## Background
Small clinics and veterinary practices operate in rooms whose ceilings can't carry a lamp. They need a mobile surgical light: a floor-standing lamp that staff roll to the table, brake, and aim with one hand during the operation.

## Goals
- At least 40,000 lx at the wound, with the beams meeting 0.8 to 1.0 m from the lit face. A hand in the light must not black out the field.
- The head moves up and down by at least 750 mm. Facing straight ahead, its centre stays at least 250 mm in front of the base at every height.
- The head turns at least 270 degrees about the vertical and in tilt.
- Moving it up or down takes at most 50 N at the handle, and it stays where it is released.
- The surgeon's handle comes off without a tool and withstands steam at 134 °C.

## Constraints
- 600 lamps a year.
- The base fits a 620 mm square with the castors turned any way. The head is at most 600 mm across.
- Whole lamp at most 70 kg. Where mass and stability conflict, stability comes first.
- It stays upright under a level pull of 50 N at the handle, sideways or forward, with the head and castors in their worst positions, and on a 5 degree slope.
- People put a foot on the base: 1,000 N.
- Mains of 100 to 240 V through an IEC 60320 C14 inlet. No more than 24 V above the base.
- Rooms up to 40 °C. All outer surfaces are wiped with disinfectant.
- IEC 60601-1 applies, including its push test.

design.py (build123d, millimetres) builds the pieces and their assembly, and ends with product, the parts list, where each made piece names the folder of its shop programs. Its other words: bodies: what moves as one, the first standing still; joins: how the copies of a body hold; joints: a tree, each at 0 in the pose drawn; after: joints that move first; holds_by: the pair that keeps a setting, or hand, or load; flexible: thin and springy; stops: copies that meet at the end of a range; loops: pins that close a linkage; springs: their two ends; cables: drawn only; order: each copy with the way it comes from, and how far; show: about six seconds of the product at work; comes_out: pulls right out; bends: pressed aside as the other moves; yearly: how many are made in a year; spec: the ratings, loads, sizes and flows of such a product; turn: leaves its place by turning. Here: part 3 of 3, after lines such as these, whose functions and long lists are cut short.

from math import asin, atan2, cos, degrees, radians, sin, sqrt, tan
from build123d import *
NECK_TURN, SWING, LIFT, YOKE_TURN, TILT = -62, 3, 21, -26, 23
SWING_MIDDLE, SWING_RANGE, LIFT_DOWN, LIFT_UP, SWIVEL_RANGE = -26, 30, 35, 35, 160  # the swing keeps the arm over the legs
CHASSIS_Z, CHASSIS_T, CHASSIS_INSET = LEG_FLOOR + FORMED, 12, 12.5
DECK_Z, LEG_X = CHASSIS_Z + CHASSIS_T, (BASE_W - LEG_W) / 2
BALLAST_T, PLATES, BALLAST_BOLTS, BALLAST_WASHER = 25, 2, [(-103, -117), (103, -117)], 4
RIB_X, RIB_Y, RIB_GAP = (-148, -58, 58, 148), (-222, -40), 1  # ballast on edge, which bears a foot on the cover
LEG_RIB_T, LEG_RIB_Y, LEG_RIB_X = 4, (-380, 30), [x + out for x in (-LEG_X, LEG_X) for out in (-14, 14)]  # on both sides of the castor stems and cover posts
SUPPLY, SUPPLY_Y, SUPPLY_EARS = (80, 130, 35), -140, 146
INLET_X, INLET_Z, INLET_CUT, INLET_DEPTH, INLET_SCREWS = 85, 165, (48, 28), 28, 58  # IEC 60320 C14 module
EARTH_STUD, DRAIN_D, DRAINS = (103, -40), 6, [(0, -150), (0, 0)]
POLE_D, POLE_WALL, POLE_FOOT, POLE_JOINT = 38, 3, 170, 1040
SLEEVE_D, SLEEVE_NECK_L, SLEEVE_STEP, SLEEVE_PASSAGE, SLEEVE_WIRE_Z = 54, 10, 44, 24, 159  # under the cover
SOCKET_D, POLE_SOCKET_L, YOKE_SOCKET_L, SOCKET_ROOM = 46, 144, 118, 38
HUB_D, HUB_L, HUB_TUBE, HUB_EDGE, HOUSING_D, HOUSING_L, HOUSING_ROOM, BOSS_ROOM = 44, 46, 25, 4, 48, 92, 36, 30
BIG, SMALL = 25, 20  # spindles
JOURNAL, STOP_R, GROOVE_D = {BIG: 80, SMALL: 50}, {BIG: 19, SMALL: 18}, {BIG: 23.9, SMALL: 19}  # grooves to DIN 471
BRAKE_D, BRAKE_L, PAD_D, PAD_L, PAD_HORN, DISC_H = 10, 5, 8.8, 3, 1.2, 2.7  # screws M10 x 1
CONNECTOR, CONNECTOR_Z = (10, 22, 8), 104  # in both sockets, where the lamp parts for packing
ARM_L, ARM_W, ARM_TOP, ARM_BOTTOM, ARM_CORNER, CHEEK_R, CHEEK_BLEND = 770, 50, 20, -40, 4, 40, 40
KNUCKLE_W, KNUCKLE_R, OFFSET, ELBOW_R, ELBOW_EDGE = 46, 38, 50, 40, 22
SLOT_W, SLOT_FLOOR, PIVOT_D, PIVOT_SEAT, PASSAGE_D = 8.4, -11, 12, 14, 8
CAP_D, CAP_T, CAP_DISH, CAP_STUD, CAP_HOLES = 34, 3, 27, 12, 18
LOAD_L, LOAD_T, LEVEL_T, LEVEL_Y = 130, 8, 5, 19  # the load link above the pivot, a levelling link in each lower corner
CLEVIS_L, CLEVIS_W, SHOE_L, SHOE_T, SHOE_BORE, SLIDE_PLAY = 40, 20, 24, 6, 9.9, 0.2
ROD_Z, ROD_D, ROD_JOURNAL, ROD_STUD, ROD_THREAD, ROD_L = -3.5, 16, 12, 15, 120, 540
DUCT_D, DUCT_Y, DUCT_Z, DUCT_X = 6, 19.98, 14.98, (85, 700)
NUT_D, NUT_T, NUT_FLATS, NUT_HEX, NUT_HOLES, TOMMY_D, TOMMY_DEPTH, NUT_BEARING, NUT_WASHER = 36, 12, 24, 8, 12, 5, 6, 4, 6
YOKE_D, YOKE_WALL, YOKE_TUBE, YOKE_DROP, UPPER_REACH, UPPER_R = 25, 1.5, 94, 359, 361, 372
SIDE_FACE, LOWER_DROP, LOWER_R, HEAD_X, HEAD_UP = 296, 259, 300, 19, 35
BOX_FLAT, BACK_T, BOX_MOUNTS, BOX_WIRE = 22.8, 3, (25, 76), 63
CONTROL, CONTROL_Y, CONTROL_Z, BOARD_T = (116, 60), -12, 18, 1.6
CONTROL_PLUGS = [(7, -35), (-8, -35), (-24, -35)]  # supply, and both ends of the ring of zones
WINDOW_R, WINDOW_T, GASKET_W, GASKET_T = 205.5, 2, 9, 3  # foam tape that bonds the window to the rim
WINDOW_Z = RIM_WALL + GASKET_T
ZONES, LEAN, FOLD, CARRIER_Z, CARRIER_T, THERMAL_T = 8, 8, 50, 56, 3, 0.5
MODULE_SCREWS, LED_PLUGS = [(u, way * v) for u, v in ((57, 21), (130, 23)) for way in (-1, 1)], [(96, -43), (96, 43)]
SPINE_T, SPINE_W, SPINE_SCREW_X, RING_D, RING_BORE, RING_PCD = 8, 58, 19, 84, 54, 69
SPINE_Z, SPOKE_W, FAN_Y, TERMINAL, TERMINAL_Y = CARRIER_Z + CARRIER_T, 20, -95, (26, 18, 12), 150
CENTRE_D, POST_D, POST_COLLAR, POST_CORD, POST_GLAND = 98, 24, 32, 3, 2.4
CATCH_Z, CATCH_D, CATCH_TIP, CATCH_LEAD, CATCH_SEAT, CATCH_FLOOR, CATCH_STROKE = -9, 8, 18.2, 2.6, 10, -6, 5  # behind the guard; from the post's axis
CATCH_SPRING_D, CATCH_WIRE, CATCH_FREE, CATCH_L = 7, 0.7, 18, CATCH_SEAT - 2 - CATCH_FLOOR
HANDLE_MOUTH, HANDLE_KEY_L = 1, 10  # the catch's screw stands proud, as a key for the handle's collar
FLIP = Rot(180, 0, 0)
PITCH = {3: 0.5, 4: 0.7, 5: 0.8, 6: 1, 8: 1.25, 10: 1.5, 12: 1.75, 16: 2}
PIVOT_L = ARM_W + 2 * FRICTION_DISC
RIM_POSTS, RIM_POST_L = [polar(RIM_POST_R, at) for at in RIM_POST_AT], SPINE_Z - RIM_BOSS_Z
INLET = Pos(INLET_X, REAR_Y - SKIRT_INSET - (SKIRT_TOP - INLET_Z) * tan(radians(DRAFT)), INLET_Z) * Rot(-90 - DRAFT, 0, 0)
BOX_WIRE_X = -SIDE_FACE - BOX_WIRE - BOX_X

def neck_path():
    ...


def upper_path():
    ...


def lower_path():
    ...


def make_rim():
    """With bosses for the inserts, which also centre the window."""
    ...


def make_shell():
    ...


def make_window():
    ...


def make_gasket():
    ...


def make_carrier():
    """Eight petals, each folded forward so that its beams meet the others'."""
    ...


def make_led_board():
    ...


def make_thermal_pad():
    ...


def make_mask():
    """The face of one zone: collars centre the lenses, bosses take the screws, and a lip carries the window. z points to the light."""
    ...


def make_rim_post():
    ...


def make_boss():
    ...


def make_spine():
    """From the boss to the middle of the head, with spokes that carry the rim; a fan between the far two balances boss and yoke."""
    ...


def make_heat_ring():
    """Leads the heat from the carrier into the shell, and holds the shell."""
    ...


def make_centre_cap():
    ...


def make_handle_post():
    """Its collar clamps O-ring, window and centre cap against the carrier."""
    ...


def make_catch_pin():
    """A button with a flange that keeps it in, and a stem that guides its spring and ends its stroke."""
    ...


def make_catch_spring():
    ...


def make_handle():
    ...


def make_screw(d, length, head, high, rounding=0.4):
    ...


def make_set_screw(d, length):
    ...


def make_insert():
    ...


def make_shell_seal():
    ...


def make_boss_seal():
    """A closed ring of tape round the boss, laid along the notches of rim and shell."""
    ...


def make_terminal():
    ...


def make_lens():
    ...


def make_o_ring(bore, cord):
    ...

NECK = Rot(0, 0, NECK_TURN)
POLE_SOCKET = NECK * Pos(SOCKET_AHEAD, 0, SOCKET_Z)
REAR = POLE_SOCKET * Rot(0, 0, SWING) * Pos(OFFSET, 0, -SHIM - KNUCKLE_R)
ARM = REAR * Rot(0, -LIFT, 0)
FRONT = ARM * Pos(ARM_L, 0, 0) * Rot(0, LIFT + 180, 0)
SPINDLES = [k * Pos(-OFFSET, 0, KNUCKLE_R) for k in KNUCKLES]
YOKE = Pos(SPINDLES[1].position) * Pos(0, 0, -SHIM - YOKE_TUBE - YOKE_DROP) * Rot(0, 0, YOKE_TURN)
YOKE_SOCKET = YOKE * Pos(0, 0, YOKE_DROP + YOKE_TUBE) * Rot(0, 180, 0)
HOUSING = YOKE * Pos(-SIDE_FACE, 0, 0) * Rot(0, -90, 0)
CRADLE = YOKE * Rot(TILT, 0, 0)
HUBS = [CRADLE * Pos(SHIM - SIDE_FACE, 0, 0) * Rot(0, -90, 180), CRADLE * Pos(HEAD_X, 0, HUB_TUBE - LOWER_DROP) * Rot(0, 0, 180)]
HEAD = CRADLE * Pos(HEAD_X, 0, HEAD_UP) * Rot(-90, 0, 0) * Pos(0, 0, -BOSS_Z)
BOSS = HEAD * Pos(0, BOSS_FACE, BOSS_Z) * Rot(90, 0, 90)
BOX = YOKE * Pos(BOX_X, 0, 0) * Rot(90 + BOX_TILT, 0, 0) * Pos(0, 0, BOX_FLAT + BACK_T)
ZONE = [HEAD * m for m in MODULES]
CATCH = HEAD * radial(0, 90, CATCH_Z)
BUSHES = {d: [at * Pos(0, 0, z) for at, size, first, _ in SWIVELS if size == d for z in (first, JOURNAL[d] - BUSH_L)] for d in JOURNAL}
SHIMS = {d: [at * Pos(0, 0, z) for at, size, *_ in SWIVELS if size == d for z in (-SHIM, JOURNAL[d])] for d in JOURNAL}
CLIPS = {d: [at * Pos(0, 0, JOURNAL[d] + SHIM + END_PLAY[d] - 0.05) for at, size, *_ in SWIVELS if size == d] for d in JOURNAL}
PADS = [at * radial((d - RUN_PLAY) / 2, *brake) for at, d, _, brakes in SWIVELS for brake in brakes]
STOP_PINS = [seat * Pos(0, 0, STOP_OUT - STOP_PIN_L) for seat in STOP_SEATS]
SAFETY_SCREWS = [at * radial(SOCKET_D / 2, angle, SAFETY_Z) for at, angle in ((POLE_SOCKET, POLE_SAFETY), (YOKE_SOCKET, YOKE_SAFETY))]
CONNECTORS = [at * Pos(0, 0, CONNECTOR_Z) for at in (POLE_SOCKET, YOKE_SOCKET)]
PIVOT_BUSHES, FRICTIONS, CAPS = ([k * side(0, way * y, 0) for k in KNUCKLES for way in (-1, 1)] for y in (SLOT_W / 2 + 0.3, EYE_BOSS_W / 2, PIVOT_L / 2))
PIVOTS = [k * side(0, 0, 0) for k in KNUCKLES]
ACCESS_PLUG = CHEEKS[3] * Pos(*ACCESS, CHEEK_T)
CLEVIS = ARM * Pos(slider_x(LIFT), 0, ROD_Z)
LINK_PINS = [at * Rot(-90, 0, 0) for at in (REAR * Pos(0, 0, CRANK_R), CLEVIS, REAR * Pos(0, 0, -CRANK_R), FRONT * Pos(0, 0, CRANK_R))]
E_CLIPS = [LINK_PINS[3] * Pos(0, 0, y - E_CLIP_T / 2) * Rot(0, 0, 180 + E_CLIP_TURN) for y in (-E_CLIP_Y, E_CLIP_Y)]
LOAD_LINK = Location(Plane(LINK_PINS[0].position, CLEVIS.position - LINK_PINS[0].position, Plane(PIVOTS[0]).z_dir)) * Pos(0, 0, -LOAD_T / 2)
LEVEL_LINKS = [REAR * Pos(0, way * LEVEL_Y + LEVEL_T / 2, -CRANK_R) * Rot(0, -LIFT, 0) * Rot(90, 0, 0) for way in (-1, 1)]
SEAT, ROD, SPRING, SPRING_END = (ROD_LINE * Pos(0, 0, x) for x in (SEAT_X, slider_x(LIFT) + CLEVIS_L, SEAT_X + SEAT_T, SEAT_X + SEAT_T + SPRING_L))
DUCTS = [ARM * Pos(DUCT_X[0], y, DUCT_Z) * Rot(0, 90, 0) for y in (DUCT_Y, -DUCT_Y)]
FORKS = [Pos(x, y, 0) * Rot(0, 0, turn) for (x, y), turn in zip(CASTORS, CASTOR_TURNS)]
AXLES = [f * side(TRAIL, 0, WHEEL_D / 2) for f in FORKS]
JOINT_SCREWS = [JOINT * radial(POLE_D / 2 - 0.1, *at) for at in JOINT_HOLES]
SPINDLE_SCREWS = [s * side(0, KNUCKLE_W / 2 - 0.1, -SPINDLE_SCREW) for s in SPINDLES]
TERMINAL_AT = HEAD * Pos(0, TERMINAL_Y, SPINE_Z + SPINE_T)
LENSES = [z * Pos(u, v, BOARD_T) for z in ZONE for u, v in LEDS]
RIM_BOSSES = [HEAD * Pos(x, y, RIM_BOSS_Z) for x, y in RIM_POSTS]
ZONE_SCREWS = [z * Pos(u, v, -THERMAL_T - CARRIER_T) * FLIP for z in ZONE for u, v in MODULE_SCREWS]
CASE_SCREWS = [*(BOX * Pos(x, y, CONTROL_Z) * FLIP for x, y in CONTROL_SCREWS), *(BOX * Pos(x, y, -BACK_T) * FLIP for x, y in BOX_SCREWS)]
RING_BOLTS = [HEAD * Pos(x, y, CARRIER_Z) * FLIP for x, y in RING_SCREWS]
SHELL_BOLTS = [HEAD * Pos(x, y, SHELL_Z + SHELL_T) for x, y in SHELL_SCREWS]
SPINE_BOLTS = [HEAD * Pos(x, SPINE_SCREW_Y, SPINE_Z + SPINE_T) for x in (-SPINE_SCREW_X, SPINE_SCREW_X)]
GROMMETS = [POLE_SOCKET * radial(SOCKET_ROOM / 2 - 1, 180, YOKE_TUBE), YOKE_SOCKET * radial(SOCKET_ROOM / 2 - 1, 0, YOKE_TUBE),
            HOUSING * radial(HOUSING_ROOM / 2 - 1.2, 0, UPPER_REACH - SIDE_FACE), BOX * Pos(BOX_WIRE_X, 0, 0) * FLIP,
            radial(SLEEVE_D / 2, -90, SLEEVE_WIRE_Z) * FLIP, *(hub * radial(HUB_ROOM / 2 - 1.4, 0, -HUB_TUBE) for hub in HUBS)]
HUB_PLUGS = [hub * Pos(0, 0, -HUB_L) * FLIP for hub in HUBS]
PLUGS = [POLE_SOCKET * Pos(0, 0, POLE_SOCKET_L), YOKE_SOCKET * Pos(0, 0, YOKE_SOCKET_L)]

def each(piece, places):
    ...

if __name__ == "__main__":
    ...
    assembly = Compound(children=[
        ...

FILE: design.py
        *each(make_screw(2.9, 9.5, 5.5, 2.4, 1.2), CASE_SCREWS),  # Case screw
        BOSS * make_boss(),  # Head boss-1
        HEAD * Pos(0, 0, SPINE_Z) * make_spine(),  # Spine-1
        *each(make_screw(6, 20, 10.5, 3.3, 2.5), SPINE_BOLTS),  # Spine screw
        TERMINAL_AT * make_terminal(),  # Terminal block-1
        HEAD * make_carrier(),  # LED carrier-1

        HEAD * Pos(0, 0, SPINE_Z + SPINE_T) * make_heat_ring(),  # Heat ring-1
        *each(make_screw(5, 20, 8.5, 5), RING_BOLTS),  # Ring screw
        *each(make_thermal_pad(), [z * Pos(0, 0, -THERMAL_T) for z in ZONE]),  # Thermal pad
        *each(make_led_board(), ZONE),  # LED board
        *each(make_lens(), LENSES),  # Lens
        *each(make_mask(), ZONE),  # Lens mask
        *each(make_screw(2.9, 13, 5.5, 2.4, 1.2), ZONE_SCREWS),  # Zone screw
        HEAD * make_handle_post(),  # Handle post-1
        HEAD * Pos(0, 0, SPINE_Z + SPINE_T) * make_screw(8, 25, 13, 8),  # Post screw-1
        HEAD * make_centre_cap(),  # Centre cap-1
        HEAD * Pos(0, 0, WINDOW_Z - POST_GLAND / 2) * make_o_ring(POST_D, POST_CORD),  # Post seal-1
        HEAD * Pos(0, 0, WINDOW_Z) * make_window(),  # Window-1
        HEAD * Pos(0, 0, WINDOW_Z - GASKET_T) * make_gasket(),  # Window gasket-1
        HEAD * make_rim(),  # Rim-1
        *each(make_insert(), RIM_BOSSES),  # Rim insert
        *each(make_rim_post(), RIM_BOSSES),  # Rim post
        *each(make_screw(4, 60, 7, 4), [p * Pos(0, 0, RIM_POST_L + SPINE_T) for p in RIM_BOSSES]),  # Rim screw
        HEAD * make_shell_seal(),  # Shell seal-1
        HEAD * make_boss_seal(),  # Boss seal-1
        HEAD * make_shell(),  # Rear shell-1
        *each(make_screw(5, 10, 9.5, 2.75, 2.2), SHELL_BOLTS),  # Shell screw
        CATCH * make_catch_pin(),  # Catch pin-1
        CATCH * Pos(0, 0, CATCH_FLOOR) * make_catch_spring(),  # Catch spring-1
        CATCH * Pos(0, 0, CATCH_FLOOR - HANDLE_KEY_L) * FLIP * make_set_screw(BRAKE_D, HANDLE_KEY_L),  # Catch screw-1
        HEAD * make_handle(),  # Sterile handle-1
    ])


def xyz(frame, *point):
    return [round(v, 3) for v in (frame * Pos(*point or (0, 0, 0))).position]


def way(frame, *direction):
    return [round(v, 5) for v in ((frame * Pos(*direction or (0, 0, 1))).position - frame.position).normalized()]


def step(frame, length):
    return [length * v for v in way(frame)]


def names(piece, *numbers):
    return [f"{piece}-{k}" for k in numbers]


def upto(piece, last, first=1):
    return names(piece, *range(first, last + 1))


def put(copies, frame=Pos(), direction=(0, 0, 1), travel=60, **more):
    return {"put": [copies] if isinstance(copies, str) else copies, "from": way(frame, *direction), "travel": travel, **more}


def fit(piece, places, numbers=None, direction=(0, 0, 1), travel=30):
    """A step for each copy, along its own axis."""
    return [put(f"{piece}-{k}", places[k - 1], direction, travel) for k in numbers or range(1, len(places) + 1)]


def brakes(*numbers):
    pads = [*upto("Brake pad", 5), *upto("Hub brake pad", 3)]
    discs = [*upto("Brake disc spring", 2), *upto("Yoke disc spring", 3), *upto("Brake disc spring", 5, 3)]
    return [put(copy, PADS[k - 1], travel=30) for k in numbers for copy in (pads[k - 1], discs[k - 1], f"Brake screw-{k}")]


def bushed(kind, size, k):
    """The two bushes of the k-th housing of that size."""
    return [*fit(f"{kind} bush", BUSHES[size], [2 * k - 1], DOWN, 40), *fit(f"{kind} bush", BUSHES[size], [2 * k], travel=90)]


def retained(kind, size, k):
    return [*fit(f"{kind} thrust washer", SHIMS[size], [2 * k], travel=70), *fit(f"{kind} circlip", CLIPS[size], [k], travel=70)]


def grommet(k, housing):
    return {"put": [f"Grommet-{k}"], "path": [step(GROMMETS[k - 1], -12), step(housing, 70)]}


def hinge(name, on, moves, frame, axis=(0, 0, 1), **more):
    return {"name": name, "type": "hinge", "on": on, "moves": moves, "at": xyz(frame), "axis": way(frame, *axis), **more}


def made(material, finish, *pieces, **more):
    return {name: {"folder": name.lower().replace(" ", "_"), "material": material, "finish": finish, **more} for name in pieces}


def bought(name, material, finish, **more):
    return {"bought": name, "material": material, "finish": finish, **more}


def thread(male, d, pitch, start, end):
    return [{"male": male, "d": d, "pitch": pitch, "from": start, "to": end}]


def fine_screw(length, lock):
    return bought(f"set screw ISO 4026 M10 x 1 x {length}, {lock}", "steel", "blackened steel", threads=thread(True, BRAKE_D, 1, [0, 0, 0], [0, 0, -length]))


def wire(colour, *points, d=1.8):
    """Through points of (body, frame, place, direction): 0.75 mm2, or 0.22 mm2 where it is 1.4 across."""
    return {"d": d, "finish": f"{colour} plastic", "through": [[body, xyz(frame, *at), way(frame, *to)] for body, frame, at, to in points]}


def in_tube(body, frame, path, y, marks):
    return [(body, frame, tuple(path @ t + Vector(0, y)), tuple((path % t) * (marks[1] - marks[0]))) for t in marks]


def connector(k, y, end, way_in):
    return ("frame", "upper yoke")[k], CONNECTORS[k], (2 * y, end * CONNECTOR[1] / 2, 0), (0, -end * way_in, 0)


def feed(colour, y):
    """24 V in three lengths: from the supply up the pole, along an upper corner of the arm, and down the upper yoke to the control board."""
    pole = [("frame", Pos(), (y, SUPPLY_Y + SUPPLY[1] / 2, SLEEVE_WIRE_Z), LEFT), ("frame", Pos(), (y, -SLEEVE_PASSAGE / 2, SLEEVE_WIRE_Z), LEFT),
            ("frame", Pos(), (y, 0, POLE_FOOT + 10), UP), *in_tube("frame", NECK, neck_path(), y, (0, 0.35, 0.45, 0.75, 0.84, 0.93)),
            ("frame", POLE_SOCKET, (-SOCKET_ROOM / 2, y, YOKE_TUBE), AHEAD), connector(0, y, 1, 1)]
    arm = [connector(0, y, -1, -1), *(("rear knuckle", SPINDLES[0], (0, y, z), DOWN) for z in (JOURNAL[BIG], -28)),
           *(("rear knuckle", REAR, (x, y, z), AHEAD) for x, z in ((10 - OFFSET, -1), (SLOT_FLOOR - 3, -1), (0, -10))),
           *(("arm", ARM, (x, y * out, z), AHEAD) for x, out, z in ((42, 1, -4), *((x, DUCT_Y, DUCT_Z) for x in DUCT_X))),
           ("arm", ARM, (ARM_L - 58, 13 * y, -4), DOWN), ("arm", ARM, (ARM_L - 38, y, -16), AHEAD),
           *(("front knuckle", FRONT, (x, y, z), BACK) for x, z in ((0, 10), (SLOT_FLOOR - 3, -1), (10 - OFFSET, -1))),
           *(("front knuckle", SPINDLES[1], (0, y, z), UP) for z in (-28, JOURNAL[BIG])), connector(1, y, -1, 1)]
    yoke = [connector(1, y, 1, -1), ("upper yoke", YOKE_SOCKET, (SOCKET_ROOM / 2, y, YOKE_TUBE), AHEAD), *in_tube("upper yoke", YOKE, upper_path(), y, (0.8, 0.6, 0.4, 0.2)),
            ("upper yoke", HOUSING, (HOUSING_ROOM / 2, y, UPPER_REACH - SIDE_FACE), BACK), ("upper yoke", BOX, (BOX_WIRE_X + y, 2, -BACK_T), UP),
            ("upper yoke", BOX, (CONTROL_PLUGS[0][0] + y, CONTROL_PLUGS[0][1], CONTROL_Z), UP)]
    return [wire(colour, *points) for points in (pole, arm, yoke)]


def led_plug(zone, end, y, way_in):
    u, v = LED_PLUGS[end]
    return "head", ZONE[zone], (u + y, v, BOARD_T + 2.5), (0, -v * way_in, 0)


def lead(colour, y, zone, end):
    """From the control board through the lower yoke to the terminal block, and on from there to one end of the ring of zones."""
    x, (plug_x, plug_y) = 2 * end - 1, CONTROL_PLUGS[1 + end]
    pole, face, beside = -x * (9 + 2 * y), TERMINAL[1] / 2, -x * (SPINE_W / 2 + 10 + y)
    tail = wire(colour, ("head", TERMINAL_AT, (pole, -face, 5), RIGHT), ("head", HEAD, (beside, 120, SPINE_Z + SPINE_T), DOWN),
                ("head", HEAD, (beside / 2, 135 + 2 * y, CARRIER_Z - 2), (x, 0, 0)), ("head", HEAD, (-x, 135 + 2 * y, 47), DOWN), led_plug(zone, end, y, 1), d=1.4)
    return tail, wire(
        colour, ("upper yoke", BOX, (plug_x + y, plug_y, CONTROL_Z), DOWN), ("upper yoke", BOX, (BOX_WIRE_X + y, 2 * end - 2, -BACK_T), DOWN),
        *(("lower yoke", HUBS[0], (x, y, z), DOWN) for z in (JOURNAL[SMALL], -12)), ("lower yoke", HUBS[0], (HUB_D / 2, y, x - HUB_TUBE), AHEAD),
        *in_tube("lower yoke", CRADLE * Pos(HEAD_X + x, 0, x), lower_path(), y, (0.2, 0.4, 0.6, 0.8)), ("lower yoke", HUBS[1], (HUB_D / 2, y, x - HUB_TUBE), BACK),
        *(("lower yoke", HUBS[1], (x, y, z), UP) for z in (-12, JOURNAL[SMALL])), ("head", HEAD, (beside, 185, SPINE_Z), UP),
        ("head", TERMINAL_AT, (pole, face, 5), RIGHT), d=1.4)


def mains(colour, x, *points):
    return wire(colour, ("frame", INLET, (x, 0, -INLET_DEPTH), DOWN), *(("frame", Pos(), at, RIGHT) for at in points))


UP, DOWN, AHEAD, BACK, LEFT, RIGHT = (0, 0, 1), (0, 0, -1), (1, 0, 0), (-1, 0, 0), (0, 1, 0), (0, -1, 0)
CORES = (("red", 1), ("black", -1))
WHITE, CASTOR = "#eef0f3 paint", "medical swivel castor 75 mm with total brake, M12 stem, 70 kg"
FOAM_TAPE = bought("self-adhesive closed-cell foam tape 8 x 3", "foam", "#70747f plastic")
CATCH_IN = {"Catch pin-1": step(CATCH, -CATCH_STROKE)}
SWEEPS = {joint: [middle - reach, middle + reach] for joint, middle, reach in (
    ("swing", SWING_MIDDLE - SWING, SWING_RANGE), ("turn", NECK_TURN + SWING - YOKE_TURN, SWIVEL_RANGE), ("tilt", -TILT, SWIVEL_RANGE), ("pan", 0, SWIVEL_RANGE))}
product = {
    "name": "Mobile LED surgical lamp",
    "yearly": 600,
    "pieces": {
        **made("mild steel S235", "black paint", "Chassis", "Pole sleeve", "Ballast plate", "Ballast rib", "Leg rib"),
        **made("mild steel S235", WHITE, "Arm tube", "Arm cheek", "Access cheek", "Spring seat"),
        **made("mild steel S235", WHITE, "Lower pole", "Upper pole", "Pole spigot", "Pole socket", "Yoke socket", "Upper yoke", "Side housing", "Yoke hub", "Lower yoke"),
        **made("structural steel S355", "zinc steel", "Load link", "Levelling link"),
        **made("steel C45", "zinc steel", "Spindle", "Link pin", "Front link pin"),
        **made("acetal (POM)", "white plastic", "Rod guide", "Slide shoe"),
        **made("steel C45", "zinc steel", "Preload nut", threads=thread(False, ROD_D, PITCH[ROD_D], [0, 0, 0], [0, 0, NUT_T + NUT_HEX])),
        **made("alloy steel 42CrMo4", "zinc steel", "Spring rod", threads=thread(True, ROD_D, PITCH[ROD_D], [0, 0, ROD_L], [0, 0, ROD_L - ROD_THREAD])),
        **made("steel C45", "zinc steel", "Pivot pin", threads=[t for z in (-1, 1) for t in thread(False, 6, 1, [0, 0, z * PIVOT_L / 2], [0, 0, z * (PIVOT_L / 2 - CAP_STUD)])]),
        **made("spring steel", "blackened steel", "Balance spring"),
        **made("stainless steel 303", "stainless steel", "Pivot cap", threads=thread(True, 6, 1, [0, 0, -2], [0, 0, -CAP_STUD])),
        **made("stainless steel 303", "stainless steel", "Catch pin"),
        **made("stainless steel 304", "stainless steel", "Catch spring"),
        **made("brass C360", "brass", "Brake pad", "Hub brake pad"),
        **made("aluminium A356", WHITE, "Knuckle"),
        **made("aluminium 5052-H32", WHITE, "Arm lid", "Front hood", "Eye shroud", "Control back plate"),
        **made("aluminium 5052-H32", "black anodised aluminium", "LED carrier"),
        **made("aluminium 5052-H32", "#70747f paint", "Rear shell"),
        **made("aluminium 6061-T6", "aluminium", "Spine", "Heat ring", "Handle post", "Rim post"),
        **made("aluminium 6061-T6", "#626365 paint", "Head boss"),
        **made("ABS V0", "#ccd1db plastic", "Base cover"),
        **made("ABS V0", "#7b7f8b plastic", "Skirt"),
        **made("ABS", "#f1f3f6 plastic", "Rim", "Front cover post", "Rear cover post", "Control case", "Rear hood"),
        **made("PET", "#f1f3f6 plastic", "Hood strip", flexible=True),
        **made("PC-ABS", "#8b8a91 plastic", "Lens mask", "Centre cap"),
        **made("PC", "#c9c4c0 plastic", "Key panel"),
        **made("PC", "clear", "Window", "Panel film"),
        **made("PPSU", "#f4f5fa plastic", "Sterile handle"),
        **made("silicone", "white rubber", "Keymat", "Thermal pad"),
        **made("foam", "white rubber", "Window gasket"),
        **made("FR4", "green", "Control board"),
        **made("FR4", "white", "LED board"),
        "Castor stem": bought(CASTOR, "steel", "zinc steel", threads=thread(True, 12, 1.75, [0, 0, DECK_Z], [0, 0, CHASSIS_Z])),
        "Castor fork": bought(CASTOR, "PA6", "#e6e6e4 plastic"),
        "Castor brake pedal": bought(CASTOR, "PA6", "#666868 plastic"),
        "Castor axle": bought(CASTOR, "steel", "#333333 plastic"),
        "Castor wheel": bought(CASTOR, "TPU", "#2e2e2e plastic"),
        "Power supply": bought("medical power supply 100-240 V to 24 V 100 W, enclosed", "aluminium", "aluminium", grams=420),
        "Mains inlet": bought("IEC 60320 C14 inlet 250 V with two-pole switch and two fuses 5 x 20 T2A", "PA6", "black plastic", grams=45),
        "Ballast washer": bought("heavy washer DIN 7349 10.5 x 25 x 4", "steel", "zinc steel"),
        "Earth washer": bought("toothed lock washer DIN 6797 A4.3", "spring steel", "zinc steel"),
        "Earth lug": bought("ring terminal M4", "copper", "tin"),
        "Display": bought("OLED display module 1.5 in, I2C, 5 V", "glass", "black plastic", grams=12),
        "Lens": bought("LED collimator lens 33 mm, 5 degrees", "PC", "clear"),
        "Socket plug": bought("tube end plug 46 x 4", "TPE", "#eef0f3 plastic"),
        "Housing plug": bought("tube end plug 44 x 4", "TPE", "#eef0f3 plastic"),
        "Hub cap": bought("tube end cap 36 x 4", "TPE", "#eef0f3 plastic"),
        "Access cap": bought("blanking cap for a hole of 13", "TPE", "#eef0f3 plastic"),

        "Grommet": bought("sleeve grommet 10 x 8 x 7", "rubber EPDM", "black rubber"),
        "Pole seal": bought("open grommet 37 x 44 x 50, groove 2.5", "rubber EPDM", "black rubber"),
        "Shell seal": FOAM_TAPE,
        "Boss seal": FOAM_TAPE,
        "Wire connector": bought("in-line connector pair, 2 poles, 5 A, latching", "PA6", "black plastic", grams=3),
        "Terminal block": bought("terminal block, 4 poles, 6 A", "PA6", "grey plastic", grams=8),
        **{name: bought(f"plain bush ISO 3547 {size}, PTFE lined", "bronze", "bronze") for name, size in (
            ("Socket bush", "25 x 28 x 15"), ("Hub bush", "20 x 23 x 15"), ("Pivot bush", "12 x 14 x 15"), ("Link bush", "10 x 12 x 8"), ("Levelling bush", "10 x 12 x 5"))},
        "Socket thrust washer": bought("thrust washer 25 x 32 x 1, PTFE faced", "bronze", "#d8d8d8 plastic"),
        "Hub thrust washer": bought("thrust washer 20 x 28 x 1, PTFE faced", "bronze", "#d8d8d8 plastic"),
        "Friction washer": bought("fibre friction washer 12 x 30 x 2", "phenolic laminate", "brown plastic"),
        "Friction disc spring": bought("disc spring DIN 2093 28 x 12.2 x 1, free height 1.95, 1270 N as fitted", "spring steel", "blackened steel"),
        "Socket circlip": bought("circlip DIN 471 25 x 1.2", "spring steel", "blackened steel", flexible=True),
        "Hub circlip": bought("circlip DIN 471 20 x 1.2", "spring steel", "blackened steel", flexible=True),

        "Link pin clip": {"bought": "DIN6799 8", "flexible": True},
        "Brake disc spring": bought("six disc springs in series DIN 2093 8 x 4.2 x 0.4, free height 3.6, 210 N as fitted", "spring steel", "blackened steel"),
        "Yoke disc spring": bought("six disc springs in three nested pairs DIN 2093 8 x 4.2 x 0.4, free height 3.0, 290 N as fitted", "spring steel", "blackened steel"),
        "Brake screw": fine_screw(BRAKE_L, "nylon patch"),
        "Stop pin": bought("hardened dowel pin ISO 8734 5 x 20 m6", "bearing steel 100Cr6", "steel"),
        "Clevis": bought("clevis DIN 71752 G10 x 20", "steel", "zinc steel", threads=thread(False, 10, 1.5, [CLEVIS_L, 0, 0], [20, 0, 0])),
        "Spring washer": bought("heavy washer DIN 7349 17 x 40 x 6", "steel", "zinc steel"),
        "Spring liner": bought("nylon tube 22 x 16", "PA6", "white plastic"),
        "Nut bearing": bought("needle thrust bearing AXK 1730 with two washers AS 1730", "steel", "steel"),
        "Wire duct": bought("nylon tube 6 x 4", "PA12", "white plastic"),
        "Display spacer": bought("nylon spacer 4 x 2.2 x 7", "PA6", "white plastic"),
        "Catch screw": fine_screw(HANDLE_KEY_L, "thread lock"),
        "Pole joint screw": {"bought": "ISO10642 M4x10", "finish": "blackened steel"},
        "Post seal": {"bought": "ORING 24x3", "material": "silicone"},
        **{name: {"bought": size} for name, size in {
            "Ballast bolt": "ISO4762 M10x65", "Cover screw": "TAPPING 4.2x25", "Inlet screw": "ISO7045 M3x10", "Inlet nut": "ISO4032 M3", "Button screw": "ISO7380 M4x8",
            "Pole key screw": "ISO4762 M8x12", "Pole clamp screw": "ISO4026 M8x8", "Spindle screw": "ISO10642 M5x16", "Safety screw": "ISO7380 M5x12", "Lid screw": "ISO7380 M4x6",
            "Case screw": "TAPPING 2.9x9.5", "Spine screw": "ISO7380 M6x20", "Ring screw": "ISO4762 M5x20", "Rim screw": "ISO4762 M4x60", "Rim insert": "INSERT M4x8",
            "Zone screw": "TAPPING 2.9x13", "Post screw": "ISO4762 M8x25", "Shell screw": "ISO7380 M5x10"}.items()},
    },
    "bodies": {
        "frame": ["Chassis-1"],
        **{f"castor {k}": [f"Castor {part}-{k}" for part in ("fork", "brake pedal", "axle")] for k in range(1, 5)},
        **{f"wheel {k}": [f"Castor wheel-{k}"] for k in range(1, 5)},
        **{body: [*(f"{piece}-{k}" for piece in ("Knuckle", "Spindle", "Spindle screw", "Stop pin", "Socket circlip")),
                  *(f"{piece}-{n}" for piece in ("Pivot bush", "Socket thrust washer", "Friction washer") for n in (2 * k - 1, 2 * k)), *more]
           for k, body, more in ((1, "rear knuckle", ["Stop pin-5", *names("Link pin", 1, 3), "Hood strip-1"]),
                                 (2, "front knuckle", ["Front link pin-1", *upto("Link pin clip", 2), "Eye shroud-1"]))},
        "arm": ["Arm tube-1", *upto("Arm cheek", 3), "Access cheek-1", "Access cap-1", "Arm lid-1", "Rear hood-1", "Front hood-1", *upto("Lid screw", 8),
                "Spring seat-1", "Balance spring-1", *upto("Pivot pin", 2), *upto("Pivot cap", 4), *upto("Friction disc spring", 4), *upto("Wire duct", 2)],
        "rod": ["Spring rod-1", "Spring liner-1", "Spring washer-1", "Rod guide-1", "Nut bearing-1", "Preload nut-1", "Clevis-1"],
        "shoes": ["Link pin-2", *upto("Slide shoe", 2)],
        "load link": ["Load link-1", *upto("Link bush", 2)],
        **{f"levelling link {k}": [f"Levelling link-{k}", *names("Levelling bush", 2 * k - 1, 2 * k)] for k in (1, 2)},
        "upper yoke": ["Yoke socket-1", "Upper yoke-1", "Side housing-1", "Socket plug-2", "Housing plug-1", *upto("Grommet", 4, 2), *names("Socket bush", 3, 4), *names("Hub bush", 1, 2),
                       "Safety screw-2", "Wire connector-2", *upto("Brake pad", 5, 3), *upto("Hub brake pad", 2),
                       *upto("Yoke disc spring", 3), *upto("Brake disc spring", 4, 3), *upto("Brake screw", 7, 3),
                       "Control case-1", "Control back plate-1", "Key panel-1", "Panel film-1", "Keymat-1", "Control board-1", "Display-1", *upto("Display spacer", 2),
                       *upto("Case screw", 8), *names("Button screw", 4, 5)],
        "lower yoke": ["Lower yoke-1", *upto("Yoke hub", 2), *upto("Hub cap", 2), *names("Grommet", 6, 7), *names("Stop pin", 3, 4), *upto("Hub thrust washer", 4), *upto("Hub circlip", 2)],
        "head": ["Head boss-1", *names("Hub bush", 3, 4), "Hub brake pad-3", "Brake disc spring-5", "Brake screw-8", "Spine-1", *upto("Spine screw", 2), "Terminal block-1",
                 "Button screw-6", "LED carrier-1", "Heat ring-1", *upto("Ring screw", 4), *upto("Thermal pad", ZONES), *upto("LED board", ZONES), *upto("Lens", len(LENSES)),
                 *upto("Lens mask", ZONES), *upto("Zone screw", len(ZONE_SCREWS)), "Handle post-1", "Post screw-1", "Centre cap-1", "Post seal-1", "Window-1", "Window gasket-1",
                 "Rim-1", *(copy for part in ("insert", "post", "screw") for copy in upto(f"Rim {part}", len(RIM_POSTS))), "Shell seal-1", "Boss seal-1", "Rear shell-1",
                 *upto("Shell screw", 4), "Catch spring-1", "Catch screw-1"],
        "catch": ["Catch pin-1"],
        "handle": ["Sterile handle-1"],
    },
    "joins": [
        # Thread lock is put on the castor stems, ballast bolts, pole, spindle and safety screws, the rod in its clevis, and the screws of spine, ring and post
        # MIG fillets on the base, TIG on pole, arm and yokes; the arm's welds are dressed flush before coating
        *([a, b, "weld"] for a, b in (
            ("Pole sleeve-1", "Chassis-1"), ("Pole spigot-1", "Upper pole-1"), ("Pole socket-1", "Upper pole-1"), *((rib, "Chassis-1") for rib in (*upto("Ballast rib", len(RIB_X)), *upto("Leg rib", len(LEG_RIB_X)))),
            *((plate, "Arm tube-1") for plate in (*upto("Arm cheek", 3), "Access cheek-1", "Spring seat-1")), ("Yoke socket-1", "Upper yoke-1"), ("Side housing-1", "Upper yoke-1"),
            ("Yoke hub-1", "Lower yoke-1"), ("Yoke hub-2", "Lower yoke-1"))),
        *([copy, seat, "press"] for seat, copies in {
            "Pole socket-1": [*names("Socket bush", 1, 2), "Socket plug-1", "Grommet-1"], "Yoke socket-1": [*names("Socket bush", 3, 4), "Socket plug-2", "Grommet-2"],
            "Side housing-1": [*names("Hub bush", 1, 2), "Housing plug-1", "Grommet-3"], "Control back plate-1": ["Grommet-4"],
            "Pole sleeve-1": ["Grommet-5"], "Head boss-1": names("Hub bush", 3, 4),
            "Knuckle-1": ["Spindle-1", *names("Stop pin", 1, 5), *names("Pivot bush", 1, 2)], "Knuckle-2": ["Spindle-2", "Stop pin-2", *names("Pivot bush", 3, 4)],
            **{f"Yoke hub-{k}": [f"Stop pin-{k + 2}", f"Grommet-{k + 5}", f"Hub cap-{k}"] for k in (1, 2)},
            **{f"Levelling link-{k}": names("Levelling bush", 2 * k - 1, 2 * k) for k in (1, 2)}, "Load link-1": upto("Link bush", 2), "Link pin-2": upto("Slide shoe", 2),
            "Access cheek-1": ["Access cap-1"], "Base cover-1": ["Pole seal-1"], "Rim-1": upto("Rim insert", len(RIM_POSTS))}.items() for copy in copies),
        *([post, "Base cover-1", "glue"] for post in (*upto("Front cover post", 2), *upto("Rear cover post", 2))),
        *([f"Friction washer-{k}", f"Knuckle-{(k + 1) // 2}", "glue"] for k in range(1, 5)), *([duct, "Arm tube-1", "glue"] for duct in upto("Wire duct", 2)),
        ["Hood strip-1", "Knuckle-1", "glue"], ["Eye shroud-1", "Knuckle-2", "glue"],
        ["Window gasket-1", "Rim-1", "glue"], ["Window gasket-1", "Window-1", "glue"], ["Shell seal-1", "Rim-1", "glue"], ["Boss seal-1", "Head boss-1", "glue"],
        *([spacer, board, "glue"] for spacer in upto("Display spacer", 2) for board in ("Control board-1", "Display-1")),
        ["Key panel-1", "Control case-1", "glue"], ["Panel film-1", "Key panel-1", "glue"], ["Display-1", "Control board-1", "solder"],
    ],
    "joints": [
        *(hinge(f"castor {k}", "frame", f"castor {k}", fork, holds_by=[f"Castor fork-{k}", f"Castor stem-{k}"]) for k, fork in enumerate(FORKS, 1)),
        *(hinge(f"wheel {k}", f"castor {k}", f"wheel {k}", axle, holds_by=[f"Castor wheel-{k}", f"Castor axle-{k}"]) for k, axle in enumerate(AXLES, 1)),
        hinge("swing", "frame", "rear knuckle", POLE_SOCKET, range=SWEEPS["swing"], holds_by=["Brake pad-1", "Spindle-1"]),
        hinge("lift", "rear knuckle", "arm", REAR, RIGHT, range=[-LIFT_DOWN - LIFT, LIFT_UP - LIFT], holds_by=["Friction washer-1", "Arm cheek-2"]),
        hinge("level", "arm", "front knuckle", FRONT, RIGHT, holds_by=["Friction washer-3", "Arm cheek-3"]),
        *(hinge(f"levelling link {k}", "rear knuckle", f"levelling link {k}", link) for k, link in enumerate(LEVEL_LINKS, 1)),
        hinge("load link", "rear knuckle", "load link", LOAD_LINK),
        *({"name": body, "type": "slide", "on": "arm", "moves": body, "at": xyz(at), "axis": way(ROD)} for body, at in (("rod", ROD), ("shoes", CLEVIS))),
        hinge("turn", "front knuckle", "upper yoke", YOKE_SOCKET, DOWN, range=SWEEPS["turn"], holds_by=["Brake pad-3", "Spindle-2"]),
        hinge("tilt", "upper yoke", "lower yoke", HOUSING, DOWN, range=SWEEPS["tilt"], holds_by=["Hub brake pad-1", "Yoke hub-1"]),
        hinge("pan", "lower yoke", "head", BOSS, range=SWEEPS["pan"], holds_by=["Hub brake pad-3", "Yoke hub-2"]),
        {"name": "catch", "type": "slide", "on": "head", "moves": "catch", "at": xyz(CATCH), "axis": way(CATCH, *DOWN), "range": [0, CATCH_STROKE]},
        {"name": "handle", "type": "slide", "on": "head", "moves": "handle", "at": xyz(HEAD), "axis": way(HEAD, *DOWN), "range": [0, 130], "comes_out": True,
         "after": {"catch": CATCH_STROKE}, "holds_by": ["Catch pin-1", "Sterile handle-1"]},
    ],
    "loops": [*({"between": [f"levelling link {k}", "front knuckle"], "at": xyz(link, ARM_L, 0, LEVEL_T / 2), "axis": way(link)} for k, link in enumerate(LEVEL_LINKS, 1)),
              *({"between": [body, "shoes"], "at": xyz(CLEVIS), "axis": way(ARM, *RIGHT)} for body in ("load link", "rod"))],
    "stops": [{"joint": "lift", "at": -LIFT_DOWN - LIFT, "between": ["Spring rod-1", "Spring seat-1"]},
              {"joint": "lift", "at": LIFT_UP - LIFT, "between": ["Clevis-1", "Spring seat-1"]},
              {"joint": "catch", "at": 0, "between": ["Catch pin-1", "Handle post-1"]}, {"joint": "catch", "at": CATCH_STROKE, "between": ["Catch pin-1", "Catch screw-1"]},
              *({"joint": joint, "at": end, "between": [f"Stop pin-{k}", f"{housing}-1"]}
                for k, (joint, housing) in enumerate(zip(SWEEPS, ("Pole socket", "Yoke socket", "Side housing", "Head boss")), 1) for end in SWEEPS[joint])],
    "bends": [["Hood strip-1", other] for other in ("Rear hood-1", "Load link-1", "Arm tube-1")],
    "springs": [{"copy": "Balance spring-1", "from": ["arm", xyz(SPRING)], "to": ["rod", xyz(SPRING_END)]},
                {"copy": "Catch spring-1", "from": ["head", xyz(CATCH, 0, 0, CATCH_FLOOR)], "to": ["catch", xyz(CATCH, 0, 0, CATCH_FLOOR + CATCH_L)]}],
    "cables": [
        *(mains(colour, x, *((28 + x * 2 / 3, y, INLET_Z) for y in (RIB_Y[1], SUPPLY_Y + SUPPLY[1] / 2))) for colour, x in (("brown", -12), ("blue", 0), ("green and yellow", 12))),
        mains("green and yellow", 12, (EARTH_STUD[0], EARTH_STUD[1] + 9, DECK_Z + 2)), *(length for core in CORES for length in feed(*core)),
        *(length for core in CORES for zone, end in ((0, 1), (ZONES - 1, 0)) for length in lead(*core, zone, end)),
        *(wire(colour, led_plug(k, 0, y, -1), led_plug(k + 1, 1, y, 1), d=1.4) for colour, y in CORES for k in range(ZONES - 1))],
    "spec": {"volts": 230, "watts": 70, "loads": [{"on": "Sterile handle-1", "newtons": 55}]},
    "order": [
        # Each weldment is welded, bored and coated before anything is pressed into it, and the wires are drawn in as the swivels go together
        {"put": ["Chassis-1"]}, put("Pole sleeve-1"), put(upto("Ballast rib", len(RIB_X))), put(upto("Leg rib", len(LEG_RIB_X))), put("Grommet-5", direction=RIGHT),
        *(put(plate, direction=DOWN) for plate in upto("Ballast plate", PLATES)),
        put(upto("Ballast washer", 2), direction=DOWN), put(upto("Ballast bolt", 2), direction=DOWN, travel=100), put("Power supply-1"), put("Earth washer-1"), put("Earth lug-1"), put(upto("Button screw", 3)),
        put("Skirt-1", direction=DOWN, travel=130), put("Mains inlet-1", INLET), put(upto("Inlet screw", 2), INLET), put(upto("Inlet nut", 2), INLET, DOWN, 15),
        *(put([f"Castor {part}-{k}" for part in ("stem", "fork", "brake pedal", "axle", "wheel")], direction=DOWN, travel=110) for k in range(1, 5)),
        put("Lower pole-1", travel=110), put(["Pole key screw-1", "Pole clamp screw-1"], direction=RIGHT, travel=15),
        {"group": "cover", "steps": [{"put": ["Base cover-1"]}, put("Pole seal-1"), put([*upto("Front cover post", 2), *upto("Rear cover post", 2)], direction=DOWN, travel=70)]},
        put("@cover", travel=920), put(upto("Cover screw", 4), direction=DOWN, travel=30),
        {"group": "neck", "steps": [{"put": ["Upper pole-1"]}, put("Pole spigot-1", direction=DOWN), put("Pole socket-1", NECK, AHEAD), *bushed("Socket", BIG, 1),
                                     grommet(1, POLE_SOCKET)]},
        put("@neck", travel=110), *fit("Pole joint screw", JOINT_SCREWS),
        *({"group": f"knuckle {k}", "steps": [
            {"put": [f"Knuckle-{k}"]}, *fit("Spindle", SPINDLES, [k], travel=50), *fit("Spindle screw", SPINDLE_SCREWS, [k]), *fit("Stop pin", STOP_PINS, stops),
            *fit("Pivot bush", PIVOT_BUSHES, [2 * k - 1, 2 * k]), *fit("Friction washer", FRICTIONS, [2 * k - 1, 2 * k]),
            *fit("Socket thrust washer", SHIMS[BIG], [2 * k - 1], travel=100), *more]}
          for k, stops, more in ((1, [1, 5], []), (2, [2], [put("Eye shroud-1", FRONT, (1, 0, -1), 90)]))),
        {"group": "load link", "steps": [{"put": ["Load link-1"]}, put(upto("Link bush", 2), LOAD_LINK)]},
        *({"group": f"link {k}", "steps": [{"put": [f"Levelling link-{k}"]}, put(names("Levelling bush", 2 * k - 1, 2 * k), link)]} for k, link in enumerate(LEVEL_LINKS, 1)),
        {"group": "links", "steps": [
            {"put": ["@knuckle 1"]}, put("@load link", ARM, AHEAD), put("Clevis-1", ARM, AHEAD), *fit("Link pin", LINK_PINS, [1, 2, 3], travel=50),
            put("Slide shoe-1", ARM, RIGHT), put("Slide shoe-2", ARM, LEFT), put("@link 1", ARM, RIGHT), put("@link 2", ARM, LEFT)]},
        {"group": "arm", "steps": [
            {"put": ["Arm tube-1"]}, put("Spring seat-1", ARM, travel=80), put(upto("Arm cheek", 2), ARM, BACK), put(["Arm cheek-3", "Access cheek-1"], ARM, AHEAD),
            *({"put": [f"Wire duct-{k}"], "path": [[1.5 * v for v in way(ARM, *inward)], step(duct, 750)]} for k, duct, inward in zip((1, 2), DUCTS, (RIGHT, LEFT))),
            put("@links", ARM, BACK, 850), *fit("Pivot pin", PIVOTS, [1], travel=60),
            # The spring goes on slack, with the arm at its upper stop, and the nut winds it to its length
            *(put(f"{piece}-1", ROD, travel=700) for piece in ("Spring rod", "Spring liner", "Balance spring", "Spring washer", "Rod guide", "Nut bearing", "Preload nut")),
            # The spring keeps the arm on that stop, where the links' front eyes lie behind the access hole; the clips go in from above, before the hood
            put("@knuckle 2", ARM, AHEAD, 100), *fit("Pivot pin", PIVOTS, [2], travel=60), put("Front link pin-1", LINK_PINS[3]),
            *fit("Link pin clip", E_CLIPS, direction=BACK, travel=80), put("Access cap-1", ACCESS_PLUG), *fit("Friction disc spring", CAPS), *fit("Pivot cap", CAPS),
            put("Hood strip-1", REAR), put(["Rear hood-1", "Front hood-1", "Arm lid-1"], ARM, travel=40), put(upto("Lid screw", 8), ARM)]},
        put("@arm", direction=DOWN, travel=100), *fit("Safety screw", SAFETY_SCREWS, [1]), *retained("Socket", BIG, 1), *brakes(1, 2),
        *fit("Wire connector", CONNECTORS, [1], travel=60), *fit("Socket plug", PLUGS, [1]),
        {"group": "lower yoke", "steps": [
            {"put": ["Lower yoke-1"]}, *fit("Yoke hub", HUBS, direction=BACK), *fit("Stop pin", STOP_PINS, [3, 4]), grommet(6, HUB_PLUGS[0]), grommet(7, HUB_PLUGS[1]),
            *fit("Hub cap", HUB_PLUGS), *fit("Hub thrust washer", SHIMS[SMALL], [1, 3], travel=70)]},
        {"group": "boss", "steps": [{"put": ["Head boss-1"]}, *bushed("Hub", SMALL, 2)]},
        {"group": "yokes", "steps": [
            {"put": ["Upper yoke-1"]}, put("Yoke socket-1", YOKE, AHEAD), put("Side housing-1", YOKE, DOWN), *bushed("Socket", BIG, 2), *bushed("Hub", SMALL, 1),
            grommet(2, YOKE_SOCKET), grommet(3, HOUSING),
            put("@lower yoke", HOUSING, DOWN, 70), *retained("Hub", SMALL, 1), put("Housing plug-1", HOUSING), put("@boss", BOSS, travel=70),
            *retained("Hub", SMALL, 2), *brakes(6, 7, 8)]},
        put("@yokes", direction=DOWN, travel=100), *fit("Safety screw", SAFETY_SCREWS, [2]), *retained("Socket", BIG, 2), *brakes(3, 4, 5),
        *fit("Wire connector", CONNECTORS, [2], travel=60), *fit("Socket plug", PLUGS, [2]),
        {"group": "board", "steps": [{"put": ["Control board-1"]}, put(upto("Display spacer", 2), BOX), put("Display-1", BOX)]},
        {"group": "case", "steps": [
            {"put": ["Control case-1"]}, put("Key panel-1", BOX), put("Panel film-1", BOX), put("Keymat-1", BOX, DOWN), put("@board", BOX, DOWN), put(upto("Case screw", 4), BOX, DOWN)]},
        put("Control back plate-1", BOX), put(names("Button screw", 4, 5), BOX), put("Grommet-4", BOX), put("@case", BOX), put(upto("Case screw", 8, 5), BOX, DOWN, 12),
        *({"group": f"zone {k}", "steps": [
            {"put": [f"Lens mask-{k}"]}, put(upto("Lens", 6 * k, 6 * k - 5), zone, DOWN), put(f"LED board-{k}", zone, DOWN), put(f"Thermal pad-{k}", zone, DOWN)]}
          for k, zone in enumerate(ZONE, 1)),
        {"group": "rim", "steps": [
            {"put": ["Rim-1"]}, put(upto("Rim insert", len(RIM_POSTS)), HEAD), put("Window gasket-1", HEAD), put("Window-1", HEAD), put("Shell seal-1", HEAD),
            put(upto("Rim post", len(RIM_POSTS)), HEAD)]},
        {"group": "post", "steps": [
            {"put": ["Handle post-1"]}, *(put(f"Catch {part}-1", CATCH, DOWN, 35) for part in ("pin", "spring", "screw")), put("Post seal-1", HEAD)]},

        {"group": "head", "steps": [
            {"put": ["LED carrier-1"]}, *(put(f"@zone {k}", HEAD, DOWN) for k in range(1, ZONES + 1)), *fit("Zone screw", ZONE_SCREWS),
            put("Spine-1", HEAD), put("Heat ring-1", HEAD), put(upto("Ring screw", 4), HEAD, DOWN), put("Terminal block-1", HEAD), put("Button screw-6", HEAD)]},
        # Rim and shell close on the boss's seal from front and back, so that neither drags over it
        put("Boss seal-1", BOSS), {"put": ["@head"], "path": [step(BOSS, 50), step(HEAD, -300)]}, put(upto("Spine screw", 2), HEAD),
        put("Centre cap-1", HEAD, DOWN), put("@rim", HEAD, DOWN), put(upto("Rim screw", len(RIM_POSTS)), HEAD, travel=70), put("@post", HEAD, DOWN, 70), put("Post screw-1", HEAD),
        put("Rear shell-1", HEAD), put(upto("Shell screw", 4), HEAD),
        put("Sterile handle-1", HEAD, DOWN, 130, aside=CATCH_IN),
    ],
    "show": [{"light": True, "seconds": 0.6}, {"move": {"tilt": 50}, "seconds": 1.2}, {"move": {"lift": -40, "swing": -25}, "seconds": 1.8},
             {"move": {"turn": 35, "pan": 25}, "seconds": 1.2}, {"move": {"lift": 0, "swing": 0, "turn": 0, "tilt": 0, "pan": 0}, "seconds": 1.6}],
}
